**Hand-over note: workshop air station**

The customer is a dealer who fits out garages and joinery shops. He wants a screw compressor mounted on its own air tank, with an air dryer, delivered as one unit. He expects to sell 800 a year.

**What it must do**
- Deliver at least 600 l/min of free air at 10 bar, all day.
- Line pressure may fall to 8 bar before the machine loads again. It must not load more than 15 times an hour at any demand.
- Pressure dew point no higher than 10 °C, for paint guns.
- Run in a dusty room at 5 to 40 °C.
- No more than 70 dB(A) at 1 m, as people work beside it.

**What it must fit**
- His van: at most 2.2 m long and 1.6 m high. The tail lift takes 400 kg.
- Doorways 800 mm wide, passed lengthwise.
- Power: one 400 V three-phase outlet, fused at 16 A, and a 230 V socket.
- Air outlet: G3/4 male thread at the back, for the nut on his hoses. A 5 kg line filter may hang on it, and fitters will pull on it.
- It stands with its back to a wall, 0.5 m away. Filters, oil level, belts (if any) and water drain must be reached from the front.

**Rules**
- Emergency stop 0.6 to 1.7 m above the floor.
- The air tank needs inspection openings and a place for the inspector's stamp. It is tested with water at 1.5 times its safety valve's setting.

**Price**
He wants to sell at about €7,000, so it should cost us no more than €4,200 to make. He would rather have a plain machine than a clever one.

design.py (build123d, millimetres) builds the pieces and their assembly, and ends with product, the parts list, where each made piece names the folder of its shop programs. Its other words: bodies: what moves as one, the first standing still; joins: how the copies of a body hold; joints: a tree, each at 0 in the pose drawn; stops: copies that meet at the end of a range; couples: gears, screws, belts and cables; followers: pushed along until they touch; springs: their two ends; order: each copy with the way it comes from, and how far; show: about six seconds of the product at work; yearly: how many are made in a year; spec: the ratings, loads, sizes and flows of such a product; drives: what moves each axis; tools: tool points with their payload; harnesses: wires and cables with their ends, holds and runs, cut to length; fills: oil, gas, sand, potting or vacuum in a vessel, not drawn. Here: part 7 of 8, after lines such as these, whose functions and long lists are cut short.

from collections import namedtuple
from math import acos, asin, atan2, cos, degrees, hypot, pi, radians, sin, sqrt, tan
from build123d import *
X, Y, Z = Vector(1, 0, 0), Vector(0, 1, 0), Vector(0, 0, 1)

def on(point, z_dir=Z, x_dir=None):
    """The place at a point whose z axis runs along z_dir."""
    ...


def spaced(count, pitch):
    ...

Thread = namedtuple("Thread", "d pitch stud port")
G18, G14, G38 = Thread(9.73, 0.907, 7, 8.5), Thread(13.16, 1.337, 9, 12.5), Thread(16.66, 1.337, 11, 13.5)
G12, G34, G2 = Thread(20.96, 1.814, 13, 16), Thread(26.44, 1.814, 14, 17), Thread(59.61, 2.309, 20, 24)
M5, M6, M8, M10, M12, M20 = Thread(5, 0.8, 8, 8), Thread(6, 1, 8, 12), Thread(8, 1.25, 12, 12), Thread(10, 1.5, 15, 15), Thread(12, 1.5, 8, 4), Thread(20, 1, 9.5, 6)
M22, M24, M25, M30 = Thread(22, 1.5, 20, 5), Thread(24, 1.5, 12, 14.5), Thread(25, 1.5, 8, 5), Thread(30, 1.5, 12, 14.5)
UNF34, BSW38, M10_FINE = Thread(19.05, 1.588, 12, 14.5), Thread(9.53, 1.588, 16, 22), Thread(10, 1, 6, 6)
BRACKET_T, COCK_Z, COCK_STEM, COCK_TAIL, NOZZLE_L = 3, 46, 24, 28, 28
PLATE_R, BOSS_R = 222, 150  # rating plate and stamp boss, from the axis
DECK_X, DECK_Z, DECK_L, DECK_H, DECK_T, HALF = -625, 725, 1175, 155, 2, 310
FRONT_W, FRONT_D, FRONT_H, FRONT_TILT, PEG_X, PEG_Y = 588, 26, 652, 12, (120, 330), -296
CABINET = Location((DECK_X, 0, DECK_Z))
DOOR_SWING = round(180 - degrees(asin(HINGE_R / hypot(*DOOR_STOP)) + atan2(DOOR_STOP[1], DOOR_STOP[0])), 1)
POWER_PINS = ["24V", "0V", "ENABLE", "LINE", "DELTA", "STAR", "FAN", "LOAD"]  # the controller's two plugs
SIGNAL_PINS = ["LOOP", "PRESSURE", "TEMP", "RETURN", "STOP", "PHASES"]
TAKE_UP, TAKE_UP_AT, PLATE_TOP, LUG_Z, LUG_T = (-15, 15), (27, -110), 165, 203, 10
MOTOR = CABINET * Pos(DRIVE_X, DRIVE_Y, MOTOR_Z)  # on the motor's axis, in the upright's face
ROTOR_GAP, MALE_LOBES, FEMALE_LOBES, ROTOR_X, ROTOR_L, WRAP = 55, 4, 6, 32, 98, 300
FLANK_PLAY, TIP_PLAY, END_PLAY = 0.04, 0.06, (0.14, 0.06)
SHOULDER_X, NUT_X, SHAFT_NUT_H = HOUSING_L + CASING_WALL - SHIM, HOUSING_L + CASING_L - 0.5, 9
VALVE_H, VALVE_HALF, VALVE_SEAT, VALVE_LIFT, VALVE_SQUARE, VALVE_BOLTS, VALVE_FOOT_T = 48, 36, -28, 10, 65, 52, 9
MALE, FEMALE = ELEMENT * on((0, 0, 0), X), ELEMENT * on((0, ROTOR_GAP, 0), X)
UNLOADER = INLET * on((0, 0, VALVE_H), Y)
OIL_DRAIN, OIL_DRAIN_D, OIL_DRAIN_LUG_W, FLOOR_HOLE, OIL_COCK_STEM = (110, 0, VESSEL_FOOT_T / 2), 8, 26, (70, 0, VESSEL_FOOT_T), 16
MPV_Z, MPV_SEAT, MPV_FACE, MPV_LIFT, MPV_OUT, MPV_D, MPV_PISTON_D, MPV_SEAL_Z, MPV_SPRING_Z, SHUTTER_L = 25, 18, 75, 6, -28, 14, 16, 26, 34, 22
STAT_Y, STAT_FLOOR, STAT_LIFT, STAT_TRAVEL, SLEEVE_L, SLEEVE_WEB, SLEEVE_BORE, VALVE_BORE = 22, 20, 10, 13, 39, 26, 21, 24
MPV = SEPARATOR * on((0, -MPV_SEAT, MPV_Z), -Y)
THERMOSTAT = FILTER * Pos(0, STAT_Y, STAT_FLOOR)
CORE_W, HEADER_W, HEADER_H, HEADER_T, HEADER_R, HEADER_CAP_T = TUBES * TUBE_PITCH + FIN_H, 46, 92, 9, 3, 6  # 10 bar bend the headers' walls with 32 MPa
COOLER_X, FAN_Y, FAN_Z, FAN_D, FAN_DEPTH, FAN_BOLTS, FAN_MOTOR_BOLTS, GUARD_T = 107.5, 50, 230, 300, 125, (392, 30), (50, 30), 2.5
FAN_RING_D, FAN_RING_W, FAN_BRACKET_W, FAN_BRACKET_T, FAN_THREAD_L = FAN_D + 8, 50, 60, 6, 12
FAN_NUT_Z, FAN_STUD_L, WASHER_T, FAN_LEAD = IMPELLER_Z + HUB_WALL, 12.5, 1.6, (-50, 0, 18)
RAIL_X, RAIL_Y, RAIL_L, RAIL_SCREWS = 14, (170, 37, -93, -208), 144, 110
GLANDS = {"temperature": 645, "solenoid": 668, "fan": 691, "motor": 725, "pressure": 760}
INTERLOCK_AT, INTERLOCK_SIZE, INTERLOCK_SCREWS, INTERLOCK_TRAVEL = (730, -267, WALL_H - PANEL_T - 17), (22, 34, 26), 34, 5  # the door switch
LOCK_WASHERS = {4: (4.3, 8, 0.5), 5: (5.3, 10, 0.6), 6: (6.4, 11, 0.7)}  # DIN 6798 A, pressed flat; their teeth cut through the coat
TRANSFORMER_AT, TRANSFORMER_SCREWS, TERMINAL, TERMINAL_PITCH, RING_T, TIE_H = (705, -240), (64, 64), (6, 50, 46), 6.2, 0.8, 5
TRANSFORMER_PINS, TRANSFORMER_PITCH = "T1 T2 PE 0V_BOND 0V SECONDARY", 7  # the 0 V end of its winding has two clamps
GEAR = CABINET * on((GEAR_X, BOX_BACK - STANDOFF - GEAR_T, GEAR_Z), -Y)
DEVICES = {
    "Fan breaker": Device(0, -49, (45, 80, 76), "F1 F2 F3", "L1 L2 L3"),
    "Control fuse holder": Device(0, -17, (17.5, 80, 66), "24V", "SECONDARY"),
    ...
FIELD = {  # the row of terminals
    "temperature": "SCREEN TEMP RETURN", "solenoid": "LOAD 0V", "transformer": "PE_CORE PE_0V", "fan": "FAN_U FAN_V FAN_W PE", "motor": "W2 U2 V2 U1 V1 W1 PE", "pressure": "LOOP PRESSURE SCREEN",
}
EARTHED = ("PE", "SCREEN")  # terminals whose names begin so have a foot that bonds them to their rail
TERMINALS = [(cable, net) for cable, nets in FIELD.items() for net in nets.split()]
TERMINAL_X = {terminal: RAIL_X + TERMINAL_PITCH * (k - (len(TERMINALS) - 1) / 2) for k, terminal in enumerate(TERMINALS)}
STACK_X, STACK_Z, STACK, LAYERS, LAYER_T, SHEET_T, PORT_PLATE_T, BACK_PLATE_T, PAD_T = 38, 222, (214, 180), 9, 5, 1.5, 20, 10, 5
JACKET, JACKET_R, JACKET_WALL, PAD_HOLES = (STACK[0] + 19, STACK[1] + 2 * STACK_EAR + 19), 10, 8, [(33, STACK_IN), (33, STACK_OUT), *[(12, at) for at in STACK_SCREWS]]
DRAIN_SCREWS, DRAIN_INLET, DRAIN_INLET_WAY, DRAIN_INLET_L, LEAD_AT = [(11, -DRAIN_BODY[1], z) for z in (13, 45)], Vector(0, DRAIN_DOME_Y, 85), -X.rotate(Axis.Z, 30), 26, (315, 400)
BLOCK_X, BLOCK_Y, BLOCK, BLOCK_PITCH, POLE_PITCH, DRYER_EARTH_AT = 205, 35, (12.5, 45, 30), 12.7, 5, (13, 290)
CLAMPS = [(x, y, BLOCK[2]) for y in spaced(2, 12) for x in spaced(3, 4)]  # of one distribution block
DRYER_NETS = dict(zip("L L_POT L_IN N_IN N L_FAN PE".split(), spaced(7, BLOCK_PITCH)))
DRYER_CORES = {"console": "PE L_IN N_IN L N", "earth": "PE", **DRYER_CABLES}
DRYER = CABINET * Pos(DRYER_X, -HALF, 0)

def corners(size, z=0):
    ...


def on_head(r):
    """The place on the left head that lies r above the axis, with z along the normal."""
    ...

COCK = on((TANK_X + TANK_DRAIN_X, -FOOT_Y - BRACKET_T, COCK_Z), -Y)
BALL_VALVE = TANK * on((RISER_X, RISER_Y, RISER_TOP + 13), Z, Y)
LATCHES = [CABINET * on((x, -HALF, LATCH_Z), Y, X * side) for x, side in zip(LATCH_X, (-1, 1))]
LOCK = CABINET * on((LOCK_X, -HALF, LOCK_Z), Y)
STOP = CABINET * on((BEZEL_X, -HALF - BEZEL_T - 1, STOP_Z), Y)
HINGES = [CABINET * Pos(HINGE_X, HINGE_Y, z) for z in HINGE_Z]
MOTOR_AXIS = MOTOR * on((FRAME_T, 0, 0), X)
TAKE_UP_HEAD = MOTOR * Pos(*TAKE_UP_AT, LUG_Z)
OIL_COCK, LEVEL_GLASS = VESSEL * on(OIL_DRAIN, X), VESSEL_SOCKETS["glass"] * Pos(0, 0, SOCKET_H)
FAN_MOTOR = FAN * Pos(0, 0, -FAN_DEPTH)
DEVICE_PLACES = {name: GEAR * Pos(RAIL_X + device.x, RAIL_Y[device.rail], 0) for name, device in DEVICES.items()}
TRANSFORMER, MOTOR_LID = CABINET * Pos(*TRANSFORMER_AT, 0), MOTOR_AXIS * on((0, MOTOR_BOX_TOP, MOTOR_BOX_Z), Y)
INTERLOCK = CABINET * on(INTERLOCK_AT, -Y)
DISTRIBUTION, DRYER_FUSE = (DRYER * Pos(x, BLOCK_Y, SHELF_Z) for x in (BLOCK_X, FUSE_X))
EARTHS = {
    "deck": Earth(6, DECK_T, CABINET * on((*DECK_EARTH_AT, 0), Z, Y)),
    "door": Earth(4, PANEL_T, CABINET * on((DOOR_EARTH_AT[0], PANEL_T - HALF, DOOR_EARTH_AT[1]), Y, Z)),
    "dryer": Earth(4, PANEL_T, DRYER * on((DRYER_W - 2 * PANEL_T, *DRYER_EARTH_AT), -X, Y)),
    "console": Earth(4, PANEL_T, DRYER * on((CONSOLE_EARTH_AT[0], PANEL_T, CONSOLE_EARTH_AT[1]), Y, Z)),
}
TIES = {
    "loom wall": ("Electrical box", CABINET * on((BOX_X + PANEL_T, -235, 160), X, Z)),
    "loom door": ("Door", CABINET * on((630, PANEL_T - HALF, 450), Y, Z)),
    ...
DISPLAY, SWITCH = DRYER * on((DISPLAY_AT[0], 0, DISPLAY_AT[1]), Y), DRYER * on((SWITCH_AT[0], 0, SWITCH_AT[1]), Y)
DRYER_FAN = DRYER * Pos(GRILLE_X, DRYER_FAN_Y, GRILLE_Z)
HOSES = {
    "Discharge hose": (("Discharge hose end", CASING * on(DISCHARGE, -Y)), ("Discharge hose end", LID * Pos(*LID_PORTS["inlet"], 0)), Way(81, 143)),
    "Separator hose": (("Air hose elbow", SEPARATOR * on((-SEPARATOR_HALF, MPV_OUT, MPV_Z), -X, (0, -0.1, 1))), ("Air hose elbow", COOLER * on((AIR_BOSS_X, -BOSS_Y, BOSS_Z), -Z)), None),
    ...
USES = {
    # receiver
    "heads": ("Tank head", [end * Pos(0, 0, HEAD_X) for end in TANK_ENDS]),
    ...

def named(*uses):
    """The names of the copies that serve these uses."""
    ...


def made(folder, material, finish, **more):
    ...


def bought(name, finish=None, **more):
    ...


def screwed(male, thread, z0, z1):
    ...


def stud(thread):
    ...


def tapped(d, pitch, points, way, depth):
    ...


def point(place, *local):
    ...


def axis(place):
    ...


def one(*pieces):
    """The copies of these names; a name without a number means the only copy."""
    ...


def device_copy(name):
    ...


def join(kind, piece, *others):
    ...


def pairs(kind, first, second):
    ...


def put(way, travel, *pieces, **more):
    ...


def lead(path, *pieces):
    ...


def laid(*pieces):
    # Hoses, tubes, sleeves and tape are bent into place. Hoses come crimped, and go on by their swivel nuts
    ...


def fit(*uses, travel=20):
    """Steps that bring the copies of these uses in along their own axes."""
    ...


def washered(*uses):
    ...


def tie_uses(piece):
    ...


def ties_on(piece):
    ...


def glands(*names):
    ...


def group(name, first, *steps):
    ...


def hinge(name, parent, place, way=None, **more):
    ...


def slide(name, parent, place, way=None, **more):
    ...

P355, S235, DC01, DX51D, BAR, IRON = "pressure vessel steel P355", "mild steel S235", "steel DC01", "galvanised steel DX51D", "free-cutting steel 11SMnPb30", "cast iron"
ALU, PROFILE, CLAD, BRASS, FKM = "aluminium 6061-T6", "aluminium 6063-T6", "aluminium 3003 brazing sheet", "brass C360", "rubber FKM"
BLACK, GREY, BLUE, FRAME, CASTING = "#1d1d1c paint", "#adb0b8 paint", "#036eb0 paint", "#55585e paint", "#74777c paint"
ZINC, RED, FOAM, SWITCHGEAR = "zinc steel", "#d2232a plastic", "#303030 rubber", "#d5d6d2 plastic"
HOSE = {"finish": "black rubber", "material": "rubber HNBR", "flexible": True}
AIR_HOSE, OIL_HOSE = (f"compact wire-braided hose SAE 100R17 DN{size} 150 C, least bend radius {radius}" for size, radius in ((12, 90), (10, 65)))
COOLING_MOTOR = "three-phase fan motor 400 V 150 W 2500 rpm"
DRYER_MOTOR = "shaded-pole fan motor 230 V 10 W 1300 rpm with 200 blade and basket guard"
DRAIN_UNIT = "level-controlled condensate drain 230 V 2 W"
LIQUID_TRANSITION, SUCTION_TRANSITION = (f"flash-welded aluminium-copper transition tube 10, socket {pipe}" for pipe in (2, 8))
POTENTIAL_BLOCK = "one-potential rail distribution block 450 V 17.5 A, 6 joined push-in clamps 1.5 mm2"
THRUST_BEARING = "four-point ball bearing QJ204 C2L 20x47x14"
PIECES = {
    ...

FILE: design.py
    "Thrust bearing inner": bought(THRUST_BEARING, "steel"),
    "Thrust bearing outer": bought(THRUST_BEARING, "steel", grams=95),
    "Rotor shim": bought("shim washer 20x26x1", "steel"),
    "Bearing spacer": bought("hardened spacer ring 39 x 46.6 x 2, ground to fit", "steel"),
    "Oil jet": bought("orifice plug M6 x 6, jet 0.8", "brass", material="brass", threads=[screwed(True, M6, 0, -6)]),
    "Shaft nut": bought("shaft nut KMK4 M20x1 with locking insert", "blackened steel", threads=[screwed(False, M20, 0, SHAFT_NUT_H)]),
    "Seal track": bought("hardened inner ring IR 25x30x17, plunge-ground", "steel"),
    "Shaft seal": bought("shaft seal 30x40x7 with PTFE lip", "black rubber", material="rubber FKM"),
    "Temperature sensor": bought("temperature sensor Pt1000 G1/2", "brass", grams=90, threads=stud(G12)),
    # inlet valve
    "Inlet body": made("inlet_body", "aluminium A356", "aluminium"),
    "Unloader guide": made("unloader_guide", ALU, "aluminium"),
    "Unloader cover": made("unloader_cover", ALU, "aluminium"),
    "Unloader piston": made("unloader_piston", BRASS, "brass"),
    "Inlet disc": made("inlet_disc", ALU, "aluminium"),
    "Unloader spring": made("unloader_spring", "spring steel", "steel"),
    "Disc spring": made("disc_spring", "spring steel", "steel"),
    "Inlet seal": bought("ORING 48x2", material=FKM),
    "Inlet disc seal": bought("flat seal 26x38x2", "black rubber", material=FKM),
    "Unloader guide seal": bought("ORING 46x2", material=FKM),
    "Unloader seal": bought("ORING 32x2", material=FKM),
    "Unloader rod seal": bought("ORING 12.5x2", material=FKM),
    "Unloader cover seal": bought("ORING 40x2", material=FKM),
    "Solenoid valve": bought("solenoid valve 3/2 normally open G1/8 24 V AC 8 W", "black plastic", grams=130, threads=stud(G18)),
    "Silencer": bought("sintered silencer G1/8", "brass", material="brass", threads=stud(G18)),
    "Air filter": bought("air filter 100 x 90 with 42 rubber neck", "#d9b26a plastic", material="rubber NBR", grams=160),
    "Air filter clip": bought("worm-drive hose clip 40-60", ZINC),
    # oil vessel and separator
    "Vessel shell": made("vessel_shell", P355, FRAME),
    "Vessel foot": made("vessel_foot", P355, FRAME),
    "Vessel lid": made("vessel_lid", P355, FRAME),
    "Deflector": made("deflector", S235, "steel"),
    "Level glass": bought("oil level eye G1/2 25 bar", "brass", material="brass", threads=stud(G12)),
    "Level glass window": bought("oil level eye G1/2 25 bar", "clear", material="glass"),
    "Oil cock": bought("angle drain cock G1/4 PN25", "nickel", material="brass", threads=stud(G14)),
    "Oil cock handle": bought("angle drain cock G1/4 PN25", RED, grams=15),
    "Oil plug": bought("hexagon plug G1/2 with seal", ZINC, threads=stud(G12)),
    "Vessel safety valve": bought("safety valve G1/2 14 bar", "brass", material="brass", threads=stud(G12)),
    "Separator head": made("separator_head", "aluminium A356", "aluminium"),
    "Head seal": bought("ORING 18x2", material=FKM),
    "Separator nipple": made("separator_nipple", BAR, ZINC),
    "Standpipe": made("standpipe", BAR, "steel"),
    "Separator": bought("spin-on oil separator M24x1.5 93 x 210", "white paint", grams=750, threads=[screwed(False, M24, 2, 14)]),
    "Pressure valve piston": made("pressure_valve_piston", BRASS, "brass"),
    "Pressure valve seal": bought("ORING 12.5x2", material=FKM),
    "Shutter": made("shutter", "stainless steel 303", "stainless steel"),
    "Shutter seal": bought("ORING 11x2", material=FKM),
    "Shutter spring": made("shutter_spring", "stainless spring steel 301", "stainless steel"),
    "Pressure valve spring": made("pressure_valve_spring", "spring steel", "steel"),
    "Pressure valve cap": made("pressure_valve_cap", BRASS, "brass"),
    "Cap seal": bought("ORING 27x2", material=FKM),
    "Scavenge valve": bought("scavenge check valve G1/8 x 6 with strainer and 0.6 nozzle", "brass", material="brass", threads=stud(G18)),
    "Tube fitting": bought("push-in fitting G1/8 x 6", "nickel", material="brass", threads=stud(G18)),
    # oil filter and thermostat
    "Filter head": made("filter_head", "aluminium A356", "aluminium"),
    "Filter nipple": made("filter_nipple", BAR, ZINC),
    "Oil filter": bought("spin-on oil filter 3/4-16 76 x 123", "white paint", grams=380, threads=[screwed(False, UNF34, 2, 14)]),
    "Thermostat sleeve": made("thermostat_sleeve", BRASS, "brass"),
    "Thermostat spring": made("thermostat_spring", "spring steel", "steel"),
    "Wax element": bought("wax thermostat element 70 C, stroke 10", "copper", material="brass", threads=stud(M10_FINE)),
    "Wax element pin": bought("wax thermostat element 70 C, stroke 10", "stainless steel"),
    "Thermostat cap": made("thermostat_cap", BRASS, "brass"),
    # cooler and fan
    "Front header": made("front_header", PROFILE, "aluminium"),
    "Rear header": made("rear_header", PROFILE, "aluminium"),
    "Header cap": made("header_cap", CLAD, "aluminium"),
    "Header partition": made("header_partition", CLAD, "aluminium"),
    "Cooler boss": made("cooler_boss", ALU, "aluminium"),
    "Cooler tube": made("cooler_tube", PROFILE, "aluminium"),
    "Cooler fin": made("cooler_fin", CLAD, "aluminium"),
    "Cooler side": made("cooler_side", CLAD, "aluminium"),
    "Fan ring": made("fan_ring", DC01, BLACK),
    "Fan bracket": made("fan_bracket", S235, BLACK),
    "Fan motor": bought(COOLING_MOTOR, "aluminium", grams=1900, threads=tapped(5, 0.8, corners(FAN_MOTOR_BOLTS), Z, FAN_THREAD_L)),
    "Fan shaft": bought(COOLING_MOTOR, "steel", threads=[screwed(True, M8, FAN_NUT_Z - 0.2, FAN_NUT_Z + FAN_STUD_L)]),
    "Impeller": made("impeller", "PA6-GF30", "#d8d8d0 plastic"),
    "Fan guard": bought("wire guard 300", ZINC),
    # hoses
    "Discharge hose end": bought("swivel hose end DN20 with adapter G3/4", ZINC, threads=stud(G34)),
    "Air hose end": bought("swivel hose end DN12 with adapter G1/2", ZINC, threads=stud(G12)),
    "Air hose elbow": bought("swivel hose elbow DN12 with adapter G1/2", ZINC, threads=stud(G12)),
    "Dryer hose elbow": bought("swivel hose elbow DN12 with adapter G3/4", ZINC, threads=stud(G34)),
    "Oil hose end": bought("swivel hose end DN10 with adapter G3/8", ZINC, threads=stud(G38)),
    "Oil hose elbow": bought("swivel hose elbow DN10 with adapter G3/8", ZINC, threads=stud(G38)),
    "Cooler hose end": bought("swivel hose end DN10 with adapter G1/2", ZINC, threads=stud(G12)),
    "Vessel hose elbow": bought("swivel hose elbow DN10 with adapter G1/2", ZINC, threads=stud(G12)),
    "Discharge hose": bought("convoluted PTFE hose DN20 with steel braid and rubber cover, least bend radius 65", **HOSE),
    "Separator hose": bought(f"{AIR_HOSE}, separator", **HOSE),
    "Delivery hose": bought(f"{AIR_HOSE}, delivery", **HOSE),
    "Dryer hose": bought("textile-braided air hose DN12 20 bar, least bend radius 50", **HOSE),
    "Oil feed hose": bought(f"{OIL_HOSE}, feed", **HOSE),
    "Hot oil hose": bought(f"{OIL_HOSE}, to cooler", **HOSE),
    "Cool oil hose": bought(f"{OIL_HOSE}, from cooler", **HOSE),
    "Injection hose": bought(f"{OIL_HOSE}, injection", **HOSE),
    # dryer
    "Dryer chassis": made("dryer_chassis", DC01, GREY),
    "Exchanger bracket": made("exchanger_bracket", S235, GREY),
    "Dryer cover": made("dryer_cover", DC01, BLUE),
    "Dryer side": made("dryer_side", DC01, BLUE),
    "Dryer console": made("dryer_console", DC01, GREY),
    "Dryer grille": made("dryer_grille", DC01, "#2e3033 paint"),
    "Dryer display": bought("dew point indicator 230 V 3 W", "#6a6c6e plastic", material="ABS", grams=130),
    "Dryer display lens": bought("dew point indicator 230 V 3 W", "#1a0c0e plastic", material="PC"),
    "Dryer switch": bought("rocker switch 2-pole 230 V 16 A", "black plastic", material="PA6"),
    "Dryer switch rocker": bought("rocker switch 2-pole 230 V 16 A", "#34363c plastic", material="PA6"),
    "Line distribution block": bought(f"{POTENTIAL_BLOCK}, grey", "grey plastic", material="PA6", grams=12),
    "Neutral distribution block": bought(f"{POTENTIAL_BLOCK}, blue", "#2f6fc0 plastic", material="PA6", grams=12),
    "Earth distribution block": bought(f"{POTENTIAL_BLOCK}, green-yellow", "#9ac42c plastic", material="PA6", grams=12),
    "Dryer fuse": bought("fuse terminal with fuse 5x20 250 V 4 A, slow", "black plastic", material="PA6", grams=15),
    "Condenser fins": made("condenser_fins", "aluminium 3003-H14", "black anodised aluminium"),
    "Condenser end": made("condenser_end", DX51D, BLACK),
    "Hairpin": made("hairpin", "copper", "copper"),
    "Return bend": bought("copper return bend 8 x 28", "copper", material="copper"),
    "Condenser shroud": made("condenser_shroud", DC01, BLACK),
    "Dryer fan motor": bought(DRYER_MOTOR, "dark grey paint", grams=1150),
    "Dryer fan": bought(DRYER_MOTOR, BLACK, material="aluminium", grams=250),
    "Refrigerant compressor": bought("hermetic compressor R513A 230 V 180 W with starting relay and protector", BLACK, material=S235, grams=7200),
    "Charging valve": bought("Schrader access valve 1/4 SAE x 6 with cap", "brass", material="brass"),
    "Grommet": bought("compressor grommet 26 x 17", "black rubber", material="rubber EPDM"),
    "Discharge tee": bought("copper tee 6", "copper", material="copper"),
    "Suction tee": bought("copper tee 8 x 6 x 8", "copper", material="copper"),
    "Bypass valve": bought("hot gas bypass valve 6, set to 2.3 bar", "brass", material="brass", grams=180),
    "Bypass pipe": made("bypass_pipe", "copper", "copper"),
    "Discharge pipe": made("discharge_pipe", "copper", "copper"),
    "Liquid pipe": made("liquid_pipe", "copper", "copper"),
    "Capillary": made("capillary", "copper", "copper", flexible=True),
    "Suction pipe": made("suction_pipe", "copper", "copper"),
    "Suction sleeve": bought("slit self-adhesive pipe insulation 8 x 6", FOAM, material="foam", flexible=True),
    "Filter drier": bought("copper filter drier 15 g, 6 x 2", "copper", material="copper"),
    "Drier clip": bought("self-adhesive tube clip 19", "#c9cacc plastic", material="PA6"),
    "Capillary clip": bought("self-adhesive comb clip 2 x 12", "#c9cacc plastic", material="PA6"),
    "Capillary tie": bought("cable tie 3.6 x 140", "#c9cacc plastic", material="PA6", flexible=True),
    "Pressure switch": bought("dual refrigerant pressure switch 230 V 6 A with solder tail 6, fan on at 11 bar, cut-out at 20 bar", "brass", material="copper", grams=70),
    "Port plate": made("port_plate", ALU, "aluminium"),
    "Parting sheet": made("parting_sheet", CLAD, "aluminium"),
    "Wet frame": made("wet_frame", "aluminium 3003-H14", "aluminium"),
    "Cold frame": made("cold_frame", "aluminium 3003-H14", "aluminium"),
    "Exchanger fin": made("exchanger_fin", "aluminium 3003-H14", "aluminium"),
    "Back plate": made("back_plate", ALU, "aluminium"),
    "Exchanger jacket": made("exchanger_jacket", "foam", FOAM),
    "Exchanger pad": made("exchanger_pad", "foam", FOAM),
    "Spacer": bought("spacer 6.4 x 12 x 5", "stainless steel"),
    "Demister": bought("knitted wire demister pad 38 x 60 x 60", "stainless steel", material="stainless steel 304", grams=27),
    "Liquid transition root": bought(LIQUID_TRANSITION, "aluminium", material="aluminium 3003-H14"),
    "Liquid transition tail": bought(LIQUID_TRANSITION, "copper", material="copper"),
    "Suction transition root": bought(SUCTION_TRANSITION, "aluminium", material="aluminium 3003-H14"),
    "Suction transition tail": bought(SUCTION_TRANSITION, "copper", material="copper"),
    "Transition sleeve": bought("self-adhesive half shell of pipe insulation 10 x 6", FOAM, material="foam"),
    "Dew point probe": bought("temperature probe NTC G1/4", "brass", material="brass", threads=stud(G14)),
    "Condensate elbow": bought("compression elbow G1/4 x 8", "nickel", material="brass", threads=stud(G14)),
    "Condensate tube": bought("polyamide tube 8x6, 19 bar, condensate", "black plastic", material="PA12", flexible=True),
    "Drain hanger": made("drain_hanger", DX51D, ZINC),
    "Condensate drain": bought(DRAIN_UNIT, "#dfe2e6 plastic", material="PA6-GF30", grams=380, threads=tapped(5, 0.8, DRAIN_SCREWS, Y, 10) + tapped(G18.d, G18.pitch, [(0, 0, 0)], -Y, G18.port)),
    "Drain coil": bought(DRAIN_UNIT, "black plastic", material="PA6-GF30", grams=120),
    "Drain test button": bought(DRAIN_UNIT, "#dfe2e6 plastic", material="PA6"),
    "Hose tail": bought("hose tail G1/8 x 10", "nickel", material="brass", threads=stud(G18)),
    "Condensate hose": bought("clear hose 13x10", "clear", material="TPU", flexible=True),
    "Condensate hose clip": bought("worm-drive hose clip 10-16", ZINC),
    "Outlet nipple": made("outlet_nipple", BAR, ZINC),
    "Condenser pipe": made("condenser_pipe", "copper", "copper"),
    "Vessel skirt": made("vessel_skirt", S235, "steel"),
    "Nut strap": made("nut_strap", S235, ZINC),
    # fasteners
    "Tapping screw": bought("TAPPING 4.2x9.5"),
    "Hex tapping screw": bought("hex head tapping screw with collar ISO 7053 4.2x9.5", ZINC, threads=stud(Thread(4.2, -1.4, 9.5, 0))),
    "Small tapping screw": bought("TAPPING 2.9x9.5"),
    "Bolt M5x8": bought("ISO4017 M5x8"),
    "Bolt M5x10": bought("ISO4017 M5x10"),
    "Bolt M5x16": bought("ISO4017 M5x16"),
    "Bolt M6x16": bought("ISO4017 M6x16"),
    "Bolt M6x20": bought("ISO4017 M6x20"),
    "Bolt M8x16": bought("ISO4017 M8x16"),
    "Bolt M8x30": bought("ISO4017 M8x30"),
    "Bolt M10x20": bought("ISO4017 M10x20"),
    "Bolt M12x40": bought("ISO4017 M12x40"),
    "Cap screw M6x20": bought("ISO4762 M6x20"),
    "Cap screw M6x45": bought("ISO4762 M6x45"),
    "Cap screw M8x20": bought("ISO4762 M8x20"),
    "Cap screw M8x80": bought("ISO4762 M8x80"),
    "Panel peg": bought("ISO4762 M5x6"),
    "Nut M4": bought("ISO4032 M4"),
    "Nut M6": bought("ISO4032 M6"),
    "Nut M10": bought("ISO4032 M10"),
    "Lock nut M6": bought("ISO7040 M6"),
    "Lock nut M8": bought("ISO7040 M8"),
    "Weld nut M6": bought("weld nut DIN 929 M6", "steel", material=S235, threads=[screwed(False, M6, -1, 5)]),
    "Weld nut M8": bought("weld nut DIN 929 M8", "steel", material=S235, threads=[screwed(False, M8, 0, 6.5)]),
    "Weld nut M12": bought("weld nut DIN 929 M12", "steel", material=S235, threads=tapped(12, 1.75, [(0, 0, -1)], Z, 11)),
    "Clinch nut M5": bought("CLINCH M5"),
    "Clinch nut M8": bought("self-clinching nut M8", ZINC, threads=[screwed(False, M8, -1.4, 5.5)]),
    "Wide washer M6": bought("wide washer ISO 7093 6.4 x 18", ZINC),
    "Washer M8": bought("ISO7089 M8"),
    "Washer M12": bought("ISO7089 M12"),
    "Lock washer M4": bought("serrated lock washer DIN 6798 A 4.3", "zinc steel", material="spring steel"),
    "Lock washer M5": bought("serrated lock washer DIN 6798 A 5.3", "zinc steel", material="spring steel"),
    "Lock washer M6": bought("serrated lock washer DIN 6798 A 6.4", "zinc steel", material="spring steel"),
    "Stud M4": bought("STUD M4x10", GREY),
    "Stud M6": bought("STUD M6x15"),
    "Long stud M6": bought("STUD M6x30"),
    "Standoff": bought("STANDOFF M5x10"),
    "Dowel": bought("ISO2338 8x20"),
    "Rivet": bought("RIVET 4x4.1", BLACK),
}

BODIES = {
    "frame": one("Tank shell"),
    "belt take-up": one("Motor plate", "Motor case", "Motor lid", "Take-up nut", *named("motor washers", "motor bolts", "nut straps", "motor nuts", "motor lid bolts", "terminal box gland")),
    "take-up screw": one("Take-up screw", "Take-up collar"),
    "motor": one("Motor shaft", "Motor key", "Motor pulley", "Motor bush", *named("motor bush screws")),
    "male rotor": one("Male rotor", "Rotor key", "Rotor pulley", "Rotor bush", "Seal track", "Drive bearing inner", "Roller bearing inner-1", "Thrust bearing inner-1", "Rotor shim-1", "Shaft nut-1", *named("rotor bush screws")),
    "female rotor": one("Female rotor", "Roller bearing inner-2", "Roller bearing inner-3", "Thrust bearing inner-2", "Rotor shim-2", "Shaft nut-2"),
    "cooling fan": one("Fan shaft", "Impeller", *named("impeller washer", "impeller nut")),
    "dryer fan": one("Dryer fan"),
    "inlet disc": one("Inlet disc", "Inlet disc seal"),
    "unloader": one("Unloader piston", "Unloader seal", "Unloader rod seal"),
    "pressure valve": one("Pressure valve piston", "Pressure valve seal"),
    "shutter": one("Shutter", "Shutter seal"),
    "thermostat": one("Thermostat sleeve", "Wax element"),
    "front panel": one("Front panel", "Front lining", *named("front baffle seal", "latch housings", "latch nuts")),
    "left latch": ["Latch insert-1", "Latch cam-1", *named("latch washers", "latch bolts")[::2]],
    "right latch": ["Latch insert-2", "Latch cam-2", *named("latch washers", "latch bolts")[1::2]],
    "door": one("Door", "Bezel", "Controller front", "Controller window", "Keypad", "Controller board", "Controller back", "Stop disc", "Stop housing", "Contact block", "Lock housing",
                *named("hinge blocks", "hinge studs", "hinge nuts", "door nuts", "board screws", "controller screws", "door earth stud", "door earth washer", "door earth nut", "loom door tie", "stop wire tie")),
    "door lock": one("Lock insert", "Latch cam-3", *named("lock washer", "lock bolt")),
    "emergency stop": one("Stop button"),
    "door switch": one("Door switch plunger"),
    "dryer switch": one("Dryer switch rocker"),
    "ball valve": one("Ball valve lever"),
    "drain cock": one("Drain cock handle"),
    "oil cock": one("Oil cock handle"),
}

TERMINAL_COPIES = named(*[f"{cable} {net}" for cable, net in TERMINALS])
BLOCK_USES = [f"{net} block" for net in DRYER_NETS]
FRAMES = [f"{('Wet', 'Cold')[k % 2]} frame-{k // 2 + 1}" for k in range(LAYERS)]
JOINS = [
    # receiver, drive frame and oil vessel: arc welds; weld nuts: projection welds
    *join("weld", "Tank shell", "Riser", "Valve socket", *named("backing rings", "heads", "girth seams", "feet", "saddles", "drain socket", "tall sockets")),
    *pairs("weld", named("backing rings", "end sockets"), 2 * named("heads")),
    *pairs("weld", one("Valve seam", *named("end seams")), one("Valve socket", *named("end sockets"))),
    *join("weld", "Tank head-1", "Rating plate", "Stamp boss"),
    *join("weld", "Rating plate", *named("plate seams")),
    *pairs("weld", named("saddle nuts"), sorted(2 * named("saddles"))),
    *join("weld", "Upright", "Sole", "Take-up lug"),
    *join("weld", "Motor plate", "Take-up nut"),
    *pairs("weld", named("motor nuts"), sorted(2 * named("nut straps"))),
    *join("weld", "Vessel shell", "Vessel foot", "Vessel lid", *named("vessel sockets")),
    *join("weld", "Vessel lid", "Vessel skirt", "Deflector"),
    *join("weld", "Baffle", "Fan ring"),
    *join("weld", "Fan bracket", *named("fan bracket nuts")),
    # cabinet: spot welds
    *join("weld", "Electrical box", "Panel stop", "Door lintel"),
    *join("weld", "Roof", "Exhaust wall", *named("exhaust ends")),
    *join("weld", "Deck", "Door sill"),
    *join("clamp", "Deck", *named("trims")),
    *join("press", "Deck", *named("deck nuts", "clinch nuts", "deck earth stud")),  # nuts, studs and standoffs clinch themselves into the sheet
    *pairs("glue", one("Left lining", "Right lining", "Rear lining", "Front lining", "Roof lining"), one("Left panel", "Right panel", "Rear panel", "Front panel", "Roof")),
    *join("glue", "Door seal", "Door lintel", "Right panel", "Door sill"),
    *join("glue", "Exhaust lining", "Roof", "Exhaust wall", *named("exhaust ends")),
    *pairs("glue", named("front baffle seal", "rear baffle seal"), one("Front lining", "Rear lining")),
    *join("glue", "Hinge seal", "Electrical box"),
    *join("glue", "Controller front", "Controller window"),
    *join("press", "Door", *named("hinge studs", "door earth stud")),
    *join("press", "Electrical box", *named("standoffs")),
    *[j for name, (piece, _) in TIES.items() for j in join("glue", piece, *named(f"{name} tie"))],
    *join("snap", "Duct", "Duct cover"),
    *join("press", "Star bridge", *named("Star contactor")),  # held by the terminals' screws
    *join("clamp", "Stop housing", "Contact block"),
    *[[f"Rail-{device.rail + 1}", device_copy(name), "snap"] for name, device in DEVICES.items()],
    *join("snap", "Rail-4", *TERMINAL_COPIES, *named("end brackets")),
    # drive and element
    *pairs("press", one("Motor bush", "Motor bush", "Rotor bush", "Rotor bush"), one("Motor shaft", "Motor pulley", "Male rotor", "Rotor pulley")),  # their screws draw the tapers tight
    *join("press", "Male rotor", "Seal track", "Drive bearing inner", "Roller bearing inner-1", "Thrust bearing inner-1"),
    *join("press", "Female rotor", "Roller bearing inner-2", "Roller bearing inner-3", "Thrust bearing inner-2"),
    *join("press", "Rotor housing", *named("dowels")),
    *join("press", "Seal cover", "Shaft seal"),
    *join("press", "Inlet body", "Air filter"),  # the rubber neck is pushed on, and the clip squeezes it
    *join("clamp", "Air filter", "Air filter clip"),
    *join("press", "Separator head", "Standpipe"),
    *join("crimp", "Level glass", "Level glass window"),
    *[j for name in HOSES for j in join("crimp", name, *named(f"{name} 1", f"{name} 2"))],
    *join("crimp", "Tank drain tube", "Tank drain elbow", "Drain cock"),  # by cutting rings
    # cooler
    *join("braze", "Front header", *named("cooler tubes", "front caps", "front partition")),
    *join("braze", "Rear header", *named("cooler tubes", "rear caps", "rear partition")),
    *join("weld", "Front header", *named("front bosses")),  # TIG, after the furnace
    *join("weld", "Rear header", *named("rear bosses")),
    *pairs("braze", named("cooler fins"), ["Cooler side-2", *named("cooler tubes")]),
    *pairs("braze", named("cooler fins"), [*named("cooler tubes"), "Cooler side-1"]),
    *pairs("braze", named("parting sheets"), ["Port plate-1", *FRAMES]),
    *pairs("braze", named("parting sheets"), [*FRAMES, "Back plate-1"]),
    *[[fin, f"Parting sheet-{k // 2 + side}", "braze"] for k, fin in enumerate(named("exchanger fins")) for side in (1, 2)],
    *pairs("glue", one("Exchanger jacket", "Exchanger pad"), one("Back plate", "Port plate")),
    *[j for part in ("Condenser fins", *named("condenser ends")) for j in join("crimp", part, *named("hairpins"))],
    *pairs("solder", 2 * named("return bends"), named("hairpins")[:-1] + named("hairpins")[1:]),
    *join("solder", "Discharge tee", "Refrigerant compressor", "Discharge pipe", "Bypass pipe-2"),
    *join("solder", "Discharge tee-2", "Discharge pipe", "Condenser pipe", "Pressure switch"),
    *join("solder", "Suction tee", "Refrigerant compressor", "Suction pipe", "Bypass pipe-1"),
    *join("solder", "Bypass valve", *named("bypass pipes")),
    *join("solder", "Refrigerant compressor", "Charging valve"),
    *join("glue", "Suction pipe", "Suction sleeve"),
    *pairs("solder", one("Condenser pipe", "Liquid pipe", "Liquid pipe", "Capillary"), one("Hairpin-4", "Hairpin-1", "Filter drier", "Filter drier")),
    *join("weld", "Back plate", "Liquid transition root", "Suction transition root"),  # TIG, after the furnace
    *pairs("solder", one("Capillary", "Suction pipe"), one("Liquid transition tail", "Suction transition tail")),
    *pairs("glue", named("transition sleeves"), 2 * one("Liquid transition tail", "Suction transition tail")),
    *join("glue", "Dryer chassis", "Drier clip", *named("capillary clips")),
    *pairs("snap", one("Drier clip", *named("capillary clips")), one("Filter drier", "Capillary", "Capillary")),
    *[j for name in named("capillary ties") for j in join("tie", name, "Suction sleeve", "Capillary")],
    *pairs("weld", one("Dryer chassis", "Dryer cover"), one("Exchanger bracket", "Dryer side")),  # spot welds, before the coat
    *join("snap", *named("dryer rail"), *named(*BLOCK_USES, "dryer end brackets")),
    *join("press", "Dryer chassis", *named("pot studs", "dryer earth stud")),
    *join("press", "Dryer console", *named("console earth stud")),
    *join("snap", "Dryer console", "Dryer display", "Dryer switch"),
    *join("crimp", "Condensate tube", "Condensate elbow", "Drain coil"),  # by a cutting ring and a push-in collet
    *join("press", "Hose tail", "Condensate hose"),
    *join("clamp", "Condensate hose", "Condensate hose clip"),
]

JOINTS = [
    hinge("take-up screw", "frame", TAKE_UP_HEAD, -Z, range=[360 * v / 1.5 for v in TAKE_UP]),
    slide("belt take-up", "frame", MOTOR, range=list(TAKE_UP), holds_by=["Washer M12-1", "Upright-1"]),  # the four bolts are slackened for it
    hinge("motor", "belt take-up", MOTOR_AXIS),
    hinge("male rotor", "frame", MALE),
    hinge("female rotor", "frame", FEMALE),
    hinge("cooling fan", "frame", FAN_MOTOR * Pos(0, 0, 76)),
    hinge("dryer fan", "frame", DRYER_FAN * Pos(0, -15, 0), Y),
    slide("inlet disc", "frame", UNLOADER, range=[0, VALVE_LIFT]),
    slide("unloader", "frame", UNLOADER, -Y, range=[0, VALVE_LIFT]),
    slide("pressure valve", "frame", MPV, range=[0, MPV_LIFT]),
    slide("shutter", "pressure valve", MPV, Y, range=[0, MPV_LIFT], after={"pressure valve": MPV_LIFT}),
    slide("thermostat", "frame", THERMOSTAT, -Z, range=[0, STAT_TRAVEL]),
    {**hinge("front panel", "frame", CABINET * Pos(FRONT_W / 2, 2 - HALF, 0), Z.rotate(Axis.X, FRONT_TILT)), "type": "turn-slide", "about": [1, 0, 0],  # tilted forward, it lifts off its pegs
     "range": {"turn": [0, FRONT_TILT], "slide": [0, FRONT_H]}, "comes_out": True, "holds_by": "hand", "after": {"left latch": 90, "right latch": 90, "front panel.turn": FRONT_TILT}},
    hinge("left latch", "front panel", LATCHES[0], -Y, range=[0, 90], holds_by=["Latch insert-1", "Latch housing-1"]),
    hinge("right latch", "front panel", LATCHES[1], range=[0, 90], holds_by=["Latch insert-2", "Latch housing-2"]),
    hinge("door", "frame", HINGES[0], -Z, range=[0, DOOR_SWING], after={"door lock": 90}),
    hinge("door lock", "door", LOCK, range=[0, 90], holds_by=one("Lock insert", "Lock housing")),
    slide("door switch", "frame", INTERLOCK, range=[0, INTERLOCK_TRAVEL]),
    slide("emergency stop", "door", STOP, range=[0, 4], holds_by=one("Stop button", "Stop housing")),
    hinge("dryer switch", "frame", SWITCH * Pos(0, 0, 1), X, range=[0, 18], holds_by=one("Dryer switch rocker", "Dryer switch")),
    hinge("ball valve", "frame", BALL_VALVE, Y, range=[0, 90], holds_by=one("Ball valve lever", "Ball valve")),
    hinge("drain cock", "frame", COCK * Pos(0, 0, COCK_STEM), Z, range=[0, 90], holds_by=one("Drain cock handle", "Drain cock")),
    hinge("oil cock", "frame", OIL_COCK * Pos(0, 0, OIL_COCK_STEM), -Z, range=[0, 90], holds_by=one("Oil cock handle", "Oil cock")),
]

ORDER = [
    # receiver and deck
    {"put": one("Tank shell")},
    *fit("backing rings", "heads", "end sockets", "drain socket", "tall sockets", travel=40), put(Z, 40, "Valve socket"),
    {"put": one("Valve seam", *named("girth seams", "end seams")), "in_place": "poured"},  # laid by the arc
    put((Y + Z).normalized(), 30, "Riser"),
    put(axis(on_head(PLATE_R)), 20, "Rating plate"), {"put": named("plate seams"), "in_place": "poured"},
    put(axis(on_head(BOSS_R)), 20, "Stamp boss"),
    put(-Z, 60, *named("feet")),
    *[step for k in (1, 2, 3) for step in (group(f"saddle {k}", f"Saddle-{k}", put(-Z, 20, *named("saddle nuts")[2 * k - 2:2 * k])), put(Z, 100, f"@saddle {k}"))],
    *fit("end plugs", travel=30),
    put(Z, 20, "Tank safety valve"),
    put(-Z, 20, "Tank drain elbow"),
    group("drain", "Drain bracket", put(-Y, 30, "Drain cock", "Drain cock handle"), put(Y, 30, "Drain cock nut")),
    put(-Y, 60, "@drain"), *fit("bracket bolt", "bracket nut"),
    laid("Tank drain tube"),
    group("deck", "Deck", put(Z, 20, "Door sill"), *fit("deck nuts", "clinch nuts", "rivets", "pegs"), put(-Z, 30, *named("trims", "deck earth stud")), *fit("deck earth washer", travel=30), *ties_on("Deck")),
    put(Z, 200, "@deck"), *fit("deck bolts"),
    put(Z, 20, "Pressure sensor"),

    # screw element and inlet valve
    group("rotors", "Male rotor", put(X, 200, "Female rotor", at=point(FEMALE), lead=(ROTOR_L - sum(END_PLAY)) * 360 / WRAP * FEMALE_LOBES / MALE_LOBES)),
    group("seal cover", "Seal cover", put(X, 25, "Shaft seal")),
    group("unloader piston", "Unloader piston", put(Y, 20, "Unloader seal"), put(-Y, 35, "Unloader rod seal"), put(-Y, 50, "Disc spring")),
    group("unloader guide", "Unloader guide", put(-Y, 35, "Unloader guide seal")),
    group("inlet disc", "Inlet disc", put(-Y, 10, "Inlet disc seal")),
    group("inlet valve", "Inlet body",
          put(Y, 70, "@inlet disc"), put(Y, 50, "@unloader guide"), put(Y, 50, "Unloader spring"), put(Y, 85, "@unloader piston"),
          put(Y, 10, "Unloader cover seal"), put(Y, 20, "Unloader cover"), *fit("unloader screws", travel=55),
          put(Y, 20, "Solenoid valve"), put(Z, 20, "Silencer")),
    group("element", "Rotor housing",
          *fit("dowels", "oil jets"), put(X, 190, "@rotors"), put(X, 70, "Discharge casing"), *fit("shims", travel=45),
          *[put(X, 45, f"{kind} bearing inner-{k}", f"{kind} bearing outer-{k}") for kind in ("Roller", "Thrust") for k in (1, 2)],
          *fit("shaft nuts", "bearing spacers"), put(X, 20, "Bearing cover"), *fit("casing screws", travel=85),
          put(-X, 75, "Drive bearing inner", "Drive bearing outer"), put(-X, 25, "Roller bearing inner-3", "Roller bearing outer-3"),
          put(-X, 60, "Seal track"), put(-X, 65, "@seal cover"), *fit("seal cover screws", travel=25), put(Y, 10, "Rotor key"),
          put(-Z, 40, "Temperature sensor"), put(-Y, 20, "Tube fitting-2"), put(X, 10, "Cable clip"), *fit("clip bolt"),
          put(Z, 10, "Inlet seal"), put(Z, 30, "@inlet valve"), *fit("inlet screws", travel=25)),

    # belt drive
    group("motor plate", "Motor plate", put(-Z, 20, "Take-up nut")),
    *[group(f"nut strap {k}", f"Nut strap-{k}", put(X, 20, *named("motor nuts")[2 * k - 2:2 * k])) for k in (1, 2)],
    group("drive", "Sole",
          put(Z, 30, "Upright"), put(X, 30, "Take-up lug"), put(X, 320, "@motor plate"), put(X, 400, "Motor case", "Motor shaft"),
          *[put(Z, 300, f"@nut strap {k}", turn={"at": point(MOTOR_AXIS), "axis": list(X), "angle": angle}) for k, angle in ((1, -120), (2, 60))], *fit("motor washers", "motor bolts", travel=45),
          put(X, 40, "Take-up collar"), put(Z, 75, "Take-up screw"),
          put(X, 70, "@element"), *fit("element bolts", travel=25), put(Y, 15, "Motor key"), *fit("terminal box gland"),
          put(-X, 60, "Motor pulley", "Rotor pulley"), put(-X, 60, "Motor bush", "Rotor bush"), *fit("motor bush screws", "rotor bush screws"),
          {"put": named("belts"), "in_place": "wound"}),  # slipped over the pulleys with the motor raised
    *fit("mounts"), put(Z, 100, "@drive"), *fit("mount nuts"),
    group("air filter", "Air filter", put(Y, 20, "Air filter clip")),
    put(-Y, 30, "@air filter"),

    # oil vessel
    group("vessel lid", "Vessel lid", put(-Z, 20, "Vessel skirt"), put(-Z, 100, "Deflector")),
    group("shutter", "Shutter", put(Y, 10, "Shutter seal")),
    group("pressure valve", "Pressure valve piston", put(-Y, 40, "Pressure valve seal"), put(Y, 30, "Shutter spring"), put(Y, 25, "@shutter")),
    group("pressure valve cap", "Pressure valve cap", put(Y, 45, "Cap seal-1"), put(Y, 50, "Pressure valve spring"), put(Y, 50, "@pressure valve")),
    group("separator head", "Separator head",
          put(Z, 30, "Standpipe"), put(Z, 80, "Separator nipple"), put(-Y, 70, "@pressure valve cap"), put(X, 20, "Scavenge valve", "Tube fitting-1")),
    group("vessel", "Vessel shell",
          *fit("vessel sockets"), put(-Z, 20, "Vessel foot"), put(Z, 100, "@vessel lid"),
          put(-Y, 20, "Level glass", "Level glass window"), put(X, 20, "Oil cock", "Oil cock handle"), put(Z, 20, "Oil plug", "Vessel safety valve"),
          put(Z, 10, "Head seal"), put(Z, 50, "@separator head"), *fit("head screws", travel=75), put(Z, 65, "Separator")),
    put(Z, 100, "@vessel"), *fit("vessel bolts", travel=25),

    # baffle, fan, cooler and hoses
    group("thermostat", "Thermostat sleeve", put(Z, 60, "Wax element", "Wax element pin")),
    group("thermostat cap", "Thermostat cap", put(-Z, 15, "Cap seal-2")),
    group("filter head", "Filter head",
          put(-Z, 20, "Filter nipple"), put(Z, 75, "Thermostat spring"), put(Z, 80, "@thermostat"), put(Z, 25, "@thermostat cap")),
    group("fan", "Fan bracket", *fit("fan bracket nuts"), put(X, 30, "Fan motor", "Fan shaft"), *fit("fan motor bolts"), put(X, 50, "Impeller"), *fit("impeller washer", "impeller nut"), *ties_on("Fan bracket")),
    group("baffle", "Baffle",
          put(-X, 20, "Fan ring"), put(-X, 70, "@fan"), put(X, 30, "Fan guard"), *fit("fan guard bolts"), put(X, 30, "@filter head"), *fit("filter head bolts"), *glands("baffle")),
    put(Z, 660, "@baffle"), *[lead([Z * 12, X * 12, Y * side * 200], bolt) for bolt, side in zip(named("baffle foot"), (-1, -1, 1))],
    lead([-Z * 25, X * 15, -Y * 150], "Oil filter"), *fit("Hot oil hose 1", "Cool oil hose 2", "Delivery hose 2", travel=30),
    put(Z, 50, "Left panel"), *fit("left foot"), put(X, 20, "Left lining"),
    *[group(f"{end} header", f"{end.title()} header", *fit(f"{end} partition", travel=HEADER_H), put(-X, 10, named(f"{end} caps")[0]), put(X, 10, named(f"{end} caps")[1])) for end in ("front", "rear")],
    group("cooler core", "@front header",
          put(Y, 20, *named("cooler tubes")), put(Y, 20, "@rear header"), put(Z, 80, *named("cooler fins")), put(X, 20, "Cooler side-1"), put(-X, 20, "Cooler side-2")),
    group("cooler", "@cooler core", *fit("front bosses", "rear bosses")),
    put(Z, 110, "@cooler"), *fit("cooler left", "cooler right"),
    lead([-Z * 15, -X * 40, -Y * 20, -Z * 40, -Y * 100], *named("Separator hose 2")),
    *fit("Hot oil hose 2", "Cool oil hose 1", "Delivery hose 1", "Separator hose 1", *[f"{name} hose {k}" for name in ("Discharge", "Oil feed", "Injection") for k in (1, 2)], travel=16),
    *[laid(name) for name in HOSES if name != "Dryer hose"],

    # electrical box and door
    group("switchgear", "Mounting plate",
          *fit("rails"), put(-Y, 30, "Duct"), *fit("rail screws"), *[put(-Y, 20, name) for name in (*map(device_copy, DEVICES), *TERMINAL_COPIES)], *fit("end brackets"), put(Z, 12, "Star bridge")),
    group("electrical box", "Electrical box",
          put(-X, 10, "Panel stop"), put(-Y, 40, "Door lintel"), put(Y, 15, *named("standoffs")), *glands(*GLANDS), *ties_on("Electrical box"), put(-Y, 200, "@switchgear"), *fit("plate bolts"),
          lead([-Z * 14, -Y * 70], "Door switch", "Door switch plunger"), *fit("interlock"), put(X, 10, "Hinge seal")),
    put(Z, 660, "@electrical box"), *fit("box foot"), lead([Z * 14, -Y * 130], "Transformer"),
    *[lead([Z * 20, X * side * 20, -Y * 130], bolt) for bolt, side in zip(named("transformer foot"), (-1, -1, 1, 1))],
    put(Z, 20, "Motor lid"), *fit("motor lid bolts"),
    group("controller", "Controller front", put(-Y, 10, "Controller window"), put(Y, 20, "Keypad"), put(Y, 20, "Controller board"), *fit("board screws")),

    group("door", "Door",
          put(-Y, 15, *named("hinge studs", "door earth stud")), *fit("door earth washer"), *ties_on("Door"), *[put(Y, 35, f"Hinge block-{k}", f"Hinge leaf-{k}") for k in (1, 2)], *fit("hinge nuts"),
          put(-Y, 10, "Bezel"), put(-Y, 30, "@controller"), put(Y, 30, "Controller back"), *fit("controller screws"),
          put(-Y, 10, "Stop disc"), put(-Y, 30, "Stop housing", "Stop button"), put(-Y, 40, "Lock housing", "Lock insert"), *fit("door nuts", travel=35),
          put(Y, 20, "Contact block", "Latch cam-3"), *fit("lock washer", "lock bolt")),
    put(-Y, 70, "@door"), *fit("hinge bolts", travel=10),
    lead([Z * 25, Y * 20, X * 200], *named("deck earth nut")), *fit("door earth nut", travel=25), lead([-Y * 48, X * 200], "Duct cover"),
    group("right panel", "Right panel", *glands("supply")),
    lead([X * 12, Z * 30, X * 30], "@right panel"), *fit("right foot", *washered("box side")), put(-X, 3, "Right lining"), put(X, 200, "Door seal"),

    # dryer
    group("exchanger core", "Port plate",
          *[step for k, frame in enumerate(FRAMES) for step in (put(-Y, 10, f"Parting sheet-{k + 1}"), put(-Y, 10, frame, *named("exchanger fins")[2 * k:2 * k + 2]))],
          put(-Y, 10, f"Parting sheet-{LAYERS + 1}"), put(-Y, 70, "Demister"), put(-Y, 10, "Back plate")),
    group("exchanger", "@exchanger core",
          *[put(-Y, 15, f"{line} transition root", f"{line} transition tail") for line in ("Liquid", "Suction")],
          put(-Y, 190, "Exchanger jacket"), put(Y, 10, "Exchanger pad"), *fit("exchanger spacers"), put(-Y, 45, "Dew point probe", "Condensate elbow")),
    group("condenser", "Condenser fins", put(X, 10, "Condenser end-1"), put(-X, 10, "Condenser end-2"), put(-X, 280, *named("hairpins")), put(X, 15, *named("return bends"))),
    group("bypass", "Bypass valve", put(-X, 15, "Bypass pipe-1"), put(X, 15, "Bypass pipe-2"), put(-Z, 15, "Discharge tee", "Suction tee")),
    group("piped condenser", "@condenser",
          put(Y, 45, "Condenser shroud"), *fit("shroud left", "shroud right", travel=12), *ties_on("Condenser shroud"),
          put(X, 80, "Condenser pipe"), put(X, 30, "Liquid pipe"), put(Y, 180, "Filter drier"), put(Y, 90, "Capillary")),
    group("piped compressor", "Refrigerant compressor",
          put(-Y, 15, "@bypass"), put(-Y, 15, "Charging valve"), put(-Y, 15, "Discharge pipe"), put(X, 15, "Discharge tee-2"), put(-Z, 20, *named("grommets"))),
    group("condensate drain", "Drain hanger", put(Y, 20, "Condensate drain", "Drain coil", "Drain test button"), *fit("drain bolts"), put(Y, 15, "Hose tail")),
    group("console", "Dryer console", put(-Y, 15, *named("console earth stud")), *fit("console earth washer"), put(-Y, 70, "Dryer display", "Dryer display lens"), put(-Y, 30, "Dryer switch", "Dryer switch rocker")),
    group("dryer frame", "Dryer chassis", put(Z, 450, "Exchanger bracket")),
    # Condenser, compressor and exchanger go in one by one, and each is bolted down before a pipe joins it to another
    group("dryer", "@dryer frame",
          put(-Z, 30, *named("pot studs")), put(X, 15, *named("dryer earth stud")), *fit("dryer earth washer"), put(Z, 10, "Drier clip", *named("capillary clips")),
          lead([Z * 10, -Y * 20, Z * 450], *named(*tie_uses("Dryer chassis"))),
          put(Z, 450, "@piped condenser"), *fit("coil foot", travel=10),
          lead([Z * 32, Y * 12, X * 360], "@piped compressor"), *[lead([Z * 13, X * side * 130], name) for name, side in zip(named("pot washers", "pot nuts"), 2 * (-1, -1, 1, 1))],
          lead([-Y * 22, Z * 260], "@exchanger"), *fit("exchanger bolts"),  # the capillary's free end, 350 long, is sprung back by hand and let into its socket
          lead([-Y * 15, -X * 120], "Suction pipe"), put(Z, 15, "Pressure switch"),
          *[lead([-Y * (JACKET_WALL + 1), X * side * 20, Z * 220], name) for name, side in zip(named("transition sleeves"), (1, 1, -1, -1))],
          laid("Suction sleeve"), {"put": named("capillary ties"), "in_place": "tied"},
          lead([Y * 20, -X * 280], "Dryer fan motor", "Dryer fan"), *fit("fan foot"), put(Z, 440, "Dryer grille"), *fit("coil top", "dryer rail"), put(Z, 20, "Dryer fuse"),
          *fit("block", "fuse", *BLOCK_USES, "dryer end brackets"), *ties_on("Dryer grille"),
          lead([X * 12, -Y * 52, X * 20, -Y * 20, X * 100], "@condensate drain"), *fit("drain bracket"), *glands("lead"), laid("Condensate tube"),
          put(-Y, 70, "@console"), *fit("console"), put(Y, 25, "Outlet nipple"), *fit("dryer earth nut", "console earth nut")),
    put(Z, 100, "@dryer"), put(Z, 10, *named("dryer bolts")[1:]),
    *[lead([Z * 22, -Y * 20, X * x, Z * 450], bolt) for bolt, x in zip(named("stand bolts", "dryer bolts"), (-55, 55, -115))],
    group("hood", "Dryer cover", put(-Z, 20, "Dryer side")),
    put(Z, 450, "@hood"), *fit(*washered("cover left", "cover right"), travel=12),
    put(Z, 20, "Ball valve", "Ball valve lever"), *fit("Dryer hose 1", "Dryer hose 2", travel=22), laid("Dryer hose"),
    group("condensate hose", "Condensate hose", put(-Y, 20, "Condensate hose clip")), put(Y, 25, "@condensate hose"),

    # covers
    group("front panel", "Front panel", *[put(-Y, 40, f"Latch housing-{k}", f"Latch insert-{k}") for k in (1, 2)], *fit("latch nuts", travel=35), put(Y, 30, "Front lining"), put(Y, 30, *named("front baffle seal"))),
    lead([Z * 6, -Y * 60], "@front panel"), lead([Y * 3.5, -Z * 30], "Latch cam-1"), lead([Y * 3.5, -X * 30], "Latch cam-2"), *fit("latch washers", "latch bolts", travel=9),
    group("roof", "Roof", lead([X * 30, -Z * 70], *named("exhaust ends")), put(-Z, 60, "Exhaust wall"), laid("Exhaust lining"), put(-Z, 60, "Roof lining")),
    put(Z, 60, "@roof"), *fit(*washered("roof right"), travel=12), *[lead([-Z * 14, X * 20, Y * 600], name) for name in named(*washered("roof left"))],
    group("rear panel", "Rear panel", put(-Y, 30, "Rear lining"), put(-Y, 30, *named("rear baffle seal"))),
    put(Y, 40, "@rear panel"), *fit(*washered("rear left", "rear right"), travel=12),
]


# Supplies: 400 V, 3 phases and earth, 11 A, straight to the isolator; 24 V AC from the transformer, behind its own 0.315 A fuses, its 0 V wired to an earth terminal; 230 V, 1.4 A, by the dryer's own lead.
# Deck, door and both motors have their own earth wires from the earth block, which also bonds the mounting plate; so have the dryer's chassis and console; the screwed panels are earthed through serrated washers.
# The emergency stop, the overload relay's contact and the door switch lie in series before the controller's relays, which feed the contactors' coils and the solenoid valve.
# Main motor: motor cable, from the star-delta starter. Cooling fan: fan cable, behind its breaker; if that trips, the phase relay drops and the controller stops the machine.
# Solenoid valve: solenoid cable, and the pilot line for its air. Sensors: temperature and pressure cable.
# Controller, emergency stop, door switch, transformer and the earth studs: panel harness. Dryer: compressor, fan, drain and the pressure switch that feeds the first two each have a cable to the distribution blocks;
# its fuse, switch and indicator hang on the console harness, and the dew point probe on the indicator.

def way_of(place):
    return [round(v, 4) for v in place.x_axis.direction]


def cab(*local):
    return point(CABINET, *local)


def dry(*local):
    return point(DRYER, *local)


def end(piece, by, place, **more):
    """The wires leave the place along its z."""
    return {"on": one(piece)[0], "by": by, "at": point(place), "out": axis(place), "row": way_of(place), **more}


def row(piece, place, nets, pitch, by="ferrule"):
    """Terminals side by side along the place's x, each named after its net."""
    pins = {net: point(place, x, 0, 0) for net, x in zip(nets.split(), spaced(len(nets.split()), pitch)) if net != "-"}
    return end(piece, by, place, pins=pins)


def device_row(name, side):
    (width, height, depth), nets = DEVICES[name].size, DEVICES[name].above if side > 0 else DEVICES[name].below
    return row(device_copy(name), DEVICE_PLACES[name] * on((0, side * height / 2, depth / 2), Y * side), nets, width / len(nets.split()))


def terminal_row(side, *cables):
    terminals = [terminal for terminal in TERMINALS if terminal[0] in cables]
    middle = (TERMINAL_X[terminals[0]] + TERMINAL_X[terminals[-1]]) / 2
    place = GEAR * on((middle, RAIL_Y[3] + side * TERMINAL[1] / 2, TERMINAL[2] / 2), Y * side)
    return row(named(" ".join(terminals[len(terminals) // 2]))[0], place, " ".join(net for _, net in terminals), TERMINAL_PITCH)


def clamps(name):
    """The clamps that one of the dryer's cables takes: one in the block of each of its nets."""
    ends = {}
    for net in DRYER_CORES[name].split():
        users = [user for user, nets in DRYER_CORES.items() if net in nets.split()]
        ends[net] = row(*named(f"{net} block"), DISTRIBUTION * Pos(DRYER_NETS[net], 0, 0) * Pos(CLAMPS[users.index(name)]), net, 0, "spring")
    return ends


def core_height(name):
    """Each of the dryer's cables crosses the blocks at a height of its own."""
    return CORE_RISE + CORE_STEP * list(DRYER_CORES)[::-1].index(name)


def over_clamps(name, *via):
    return [dressed(*via, list(Vector(clamp["at"]) + Z * core_height(name)), net) for net, clamp in clamps(name).items()]


def ring(name):
    d, _, sheet = EARTHS[name]
    place = sheet * Pos(0, 0, LOCK_WASHERS[d][2])
    return {"on": named(f"{name} earth stud")[0], "by": f"ring M{d}", "at": point(place), "out": way_of(place), "row": axis(place), "pins": {"PE": point(place)}}


def strip(at, along):
    return {"by": "strip", "at": at, "along": list(along)}


def tie(name, d):
    return {"tie": named(f"{name} tie")[0], "at": point(TIES[name][1], 0, 0, TIE_H + d / 2), "along": way_of(TIES[name][1])}


def gland(name):
    place = USES[f"{name} gland"][1][0]
    return {"by": named(f"{name} gland")[0], "at": point(place, 0, 0, 7), "along": axis(place)}


def branch(at, along):
    return {"at": at, "along": list(along)}


def dressed(*via, **more):
    return {"via": list(via), "dressed": True, **more}


def cable(kind, d, first, last, nets, colours, amps, pins=None):
    nets = nets.split()
    return {"kind": kind, "d": d, "from": first, "to": last, "cores": [[net, pin, net, colour, amps * (net not in EARTHED)] for net, pin, colour in zip(nets, pins or nets, colours)]}


def chained(ends, wire, but=()):
    """Each net goes from terminal to terminal, in the order of the ends. wire gives a net's size, colour and current."""
    plugs, nets = {"J1": POWER_PINS, "J2": SIGNAL_PINS}, {}
    for name, words in ends.items():
        pins = {net: k for k, net in enumerate(plugs[words["ref"]], 1)} if "ref" in words else {net: net for net in words.get("pins", ())}
        for net, pin in pins.items():
            nets.setdefault(net, []).append(f"{name}.{pin}")
    return [[net, a, b, *wire(net)] for net, pins in nets.items() if net not in but for a, b in zip(pins, pins[1:])]


def panel_wire(net):
    """Control and power wires share the duct, so all are insulated for the supply's voltage."""
    if net in ("L1", "L2", "L3", "M1", "M2", "M3", *FIELD["motor"].split()):
        return "2.5 mm2 black", 11 if net[0] == "L" else 6.1
    return ("0.75 mm2 600 V black", 0.5) if net in ("F1", "F2", "F3", "T1", "T2", *FIELD["fan"].split()) else ("0.75 mm2 600 V red", 1.5 if net in ("SECONDARY", "24V", "0V", "STOP", "READY", "ENABLE") else 0.35)


EARTH, MAINS, PHASES = "green-yellow", ("brown", "blue", "green-yellow"), ("brown", "black", "grey", "green-yellow")
LOOM_D, LANE_Z, GLAND_TAIL, FREE_END = 14, 22, 21, 43
DRYER_CABLE_D, TIE_TAIL, CORE_RISE, CORE_STEP = 5.7, 14, 20, 4
BOX_FIXED, DOOR_HUNG, DRYER_FITTED = named("transformer foot")[-1], named("hinge bolts")[-1], "Outlet nipple-1"
PANEL_ENDS = {
    "outputs": {"board": "Controller board-1", "ref": "J1"},
    "inputs": {"board": "Controller board-1", "ref": "J2"},
    "stop": row("Contact block", STOP * on((0, 20, 40), Y), "24V STOP", 14),
    "door switch": row("Door switch", INTERLOCK * on((0, 0, -INTERLOCK_SIZE[2]), -Z), "READY ENABLE", 2 * POLE_PITCH),
    "pairs": {**strip(cab(637, -285, 540), Z), "body": "door"},
    "door earth": ring("door"),
    "deck earth": ring("deck"),
    "transformer": row("Transformer", TRANSFORMER * on((-30, 0, 75), -X), TRANSFORMER_PINS, TRANSFORMER_PITCH),
    **{f"{name} {side}": device_row(name, sign) for name in DEVICES for side, sign in (("above", 1), ("below", -1)) if sign < 0 or name not in ("Isolator", "Earth block")},
    "left terminals": terminal_row(1, "temperature", "solenoid"),
    "middle terminals": terminal_row(1, "transformer", "fan"),
    "motor terminals": terminal_row(1, "motor"),
    "right terminals": terminal_row(1, "pressure"),
}
# Each protective conductor has a clamp of its own at both ends
EARTH_WIRES = [
    *[["PE", f"Earth block below.PE_{name}", f"{to}.PE", f"2.5 mm2 {EARTH}", 0] for name, to in (("DECK", "deck earth"), ("DOOR", "door earth"), ("FAN", "middle terminals"), ("MOTOR", "motor terminals"))],
    ["PE", "transformer.PE", "middle terminals.PE_CORE", f"1.5 mm2 {EARTH}", 0],
    ["0V>PE", "transformer.0V_BOND", "middle terminals.PE_0V", f"1.5 mm2 {EARTH}", 0],
]
# The sensors' signals go on to the controller as screened pairs; each screen is earthed at its terminal, and cut back with the jacket before the plug
PAIRS = {"right terminals": SIGNAL_PINS[:2], "left terminals": SIGNAL_PINS[2:4]}
SIGNAL_CABLES = [cable("2x0.25 screened twisted cable 600 V", 4.2, terminals, "pairs", " ".join([*nets, "SCREEN"]), (*MAINS[:2], "clear"), 0.02) for terminals, nets in PAIRS.items()]
SIGNAL_WIRES = [[net, f"pairs.{net}", f"inputs.{SIGNAL_PINS.index(net) + 1}", f"0.25 mm2 {colour}", 0.02] for nets in PAIRS.values() for net, colour in zip(nets, MAINS)]
# Each lane: where along the rails it branches, and to which terminals
LANE_BRANCHES = [
    {-44: ["Fan breaker above"], -17: ["Control fuse holder above"]},
    {-56: ["Fan breaker below", "Star contactor above"], -4: ["Control fuse holder below", "Delta contactor above"], 40: ["Isolator below", "Line contactor above", "Earth block below"]},
    {-56: ["Star contactor below", "Fan contactor above"], 0: ["Delta contactor below", "Phase relay above", "Primary fuse holder above"], 46: ["Line contactor below", "Overload relay above"]},
    {-42: ["Fan contactor below", "left terminals"], -6: ["Phase relay below", "Primary fuse holder below", "middle terminals"], 15: ["Overload relay below", "motor terminals"]},
]
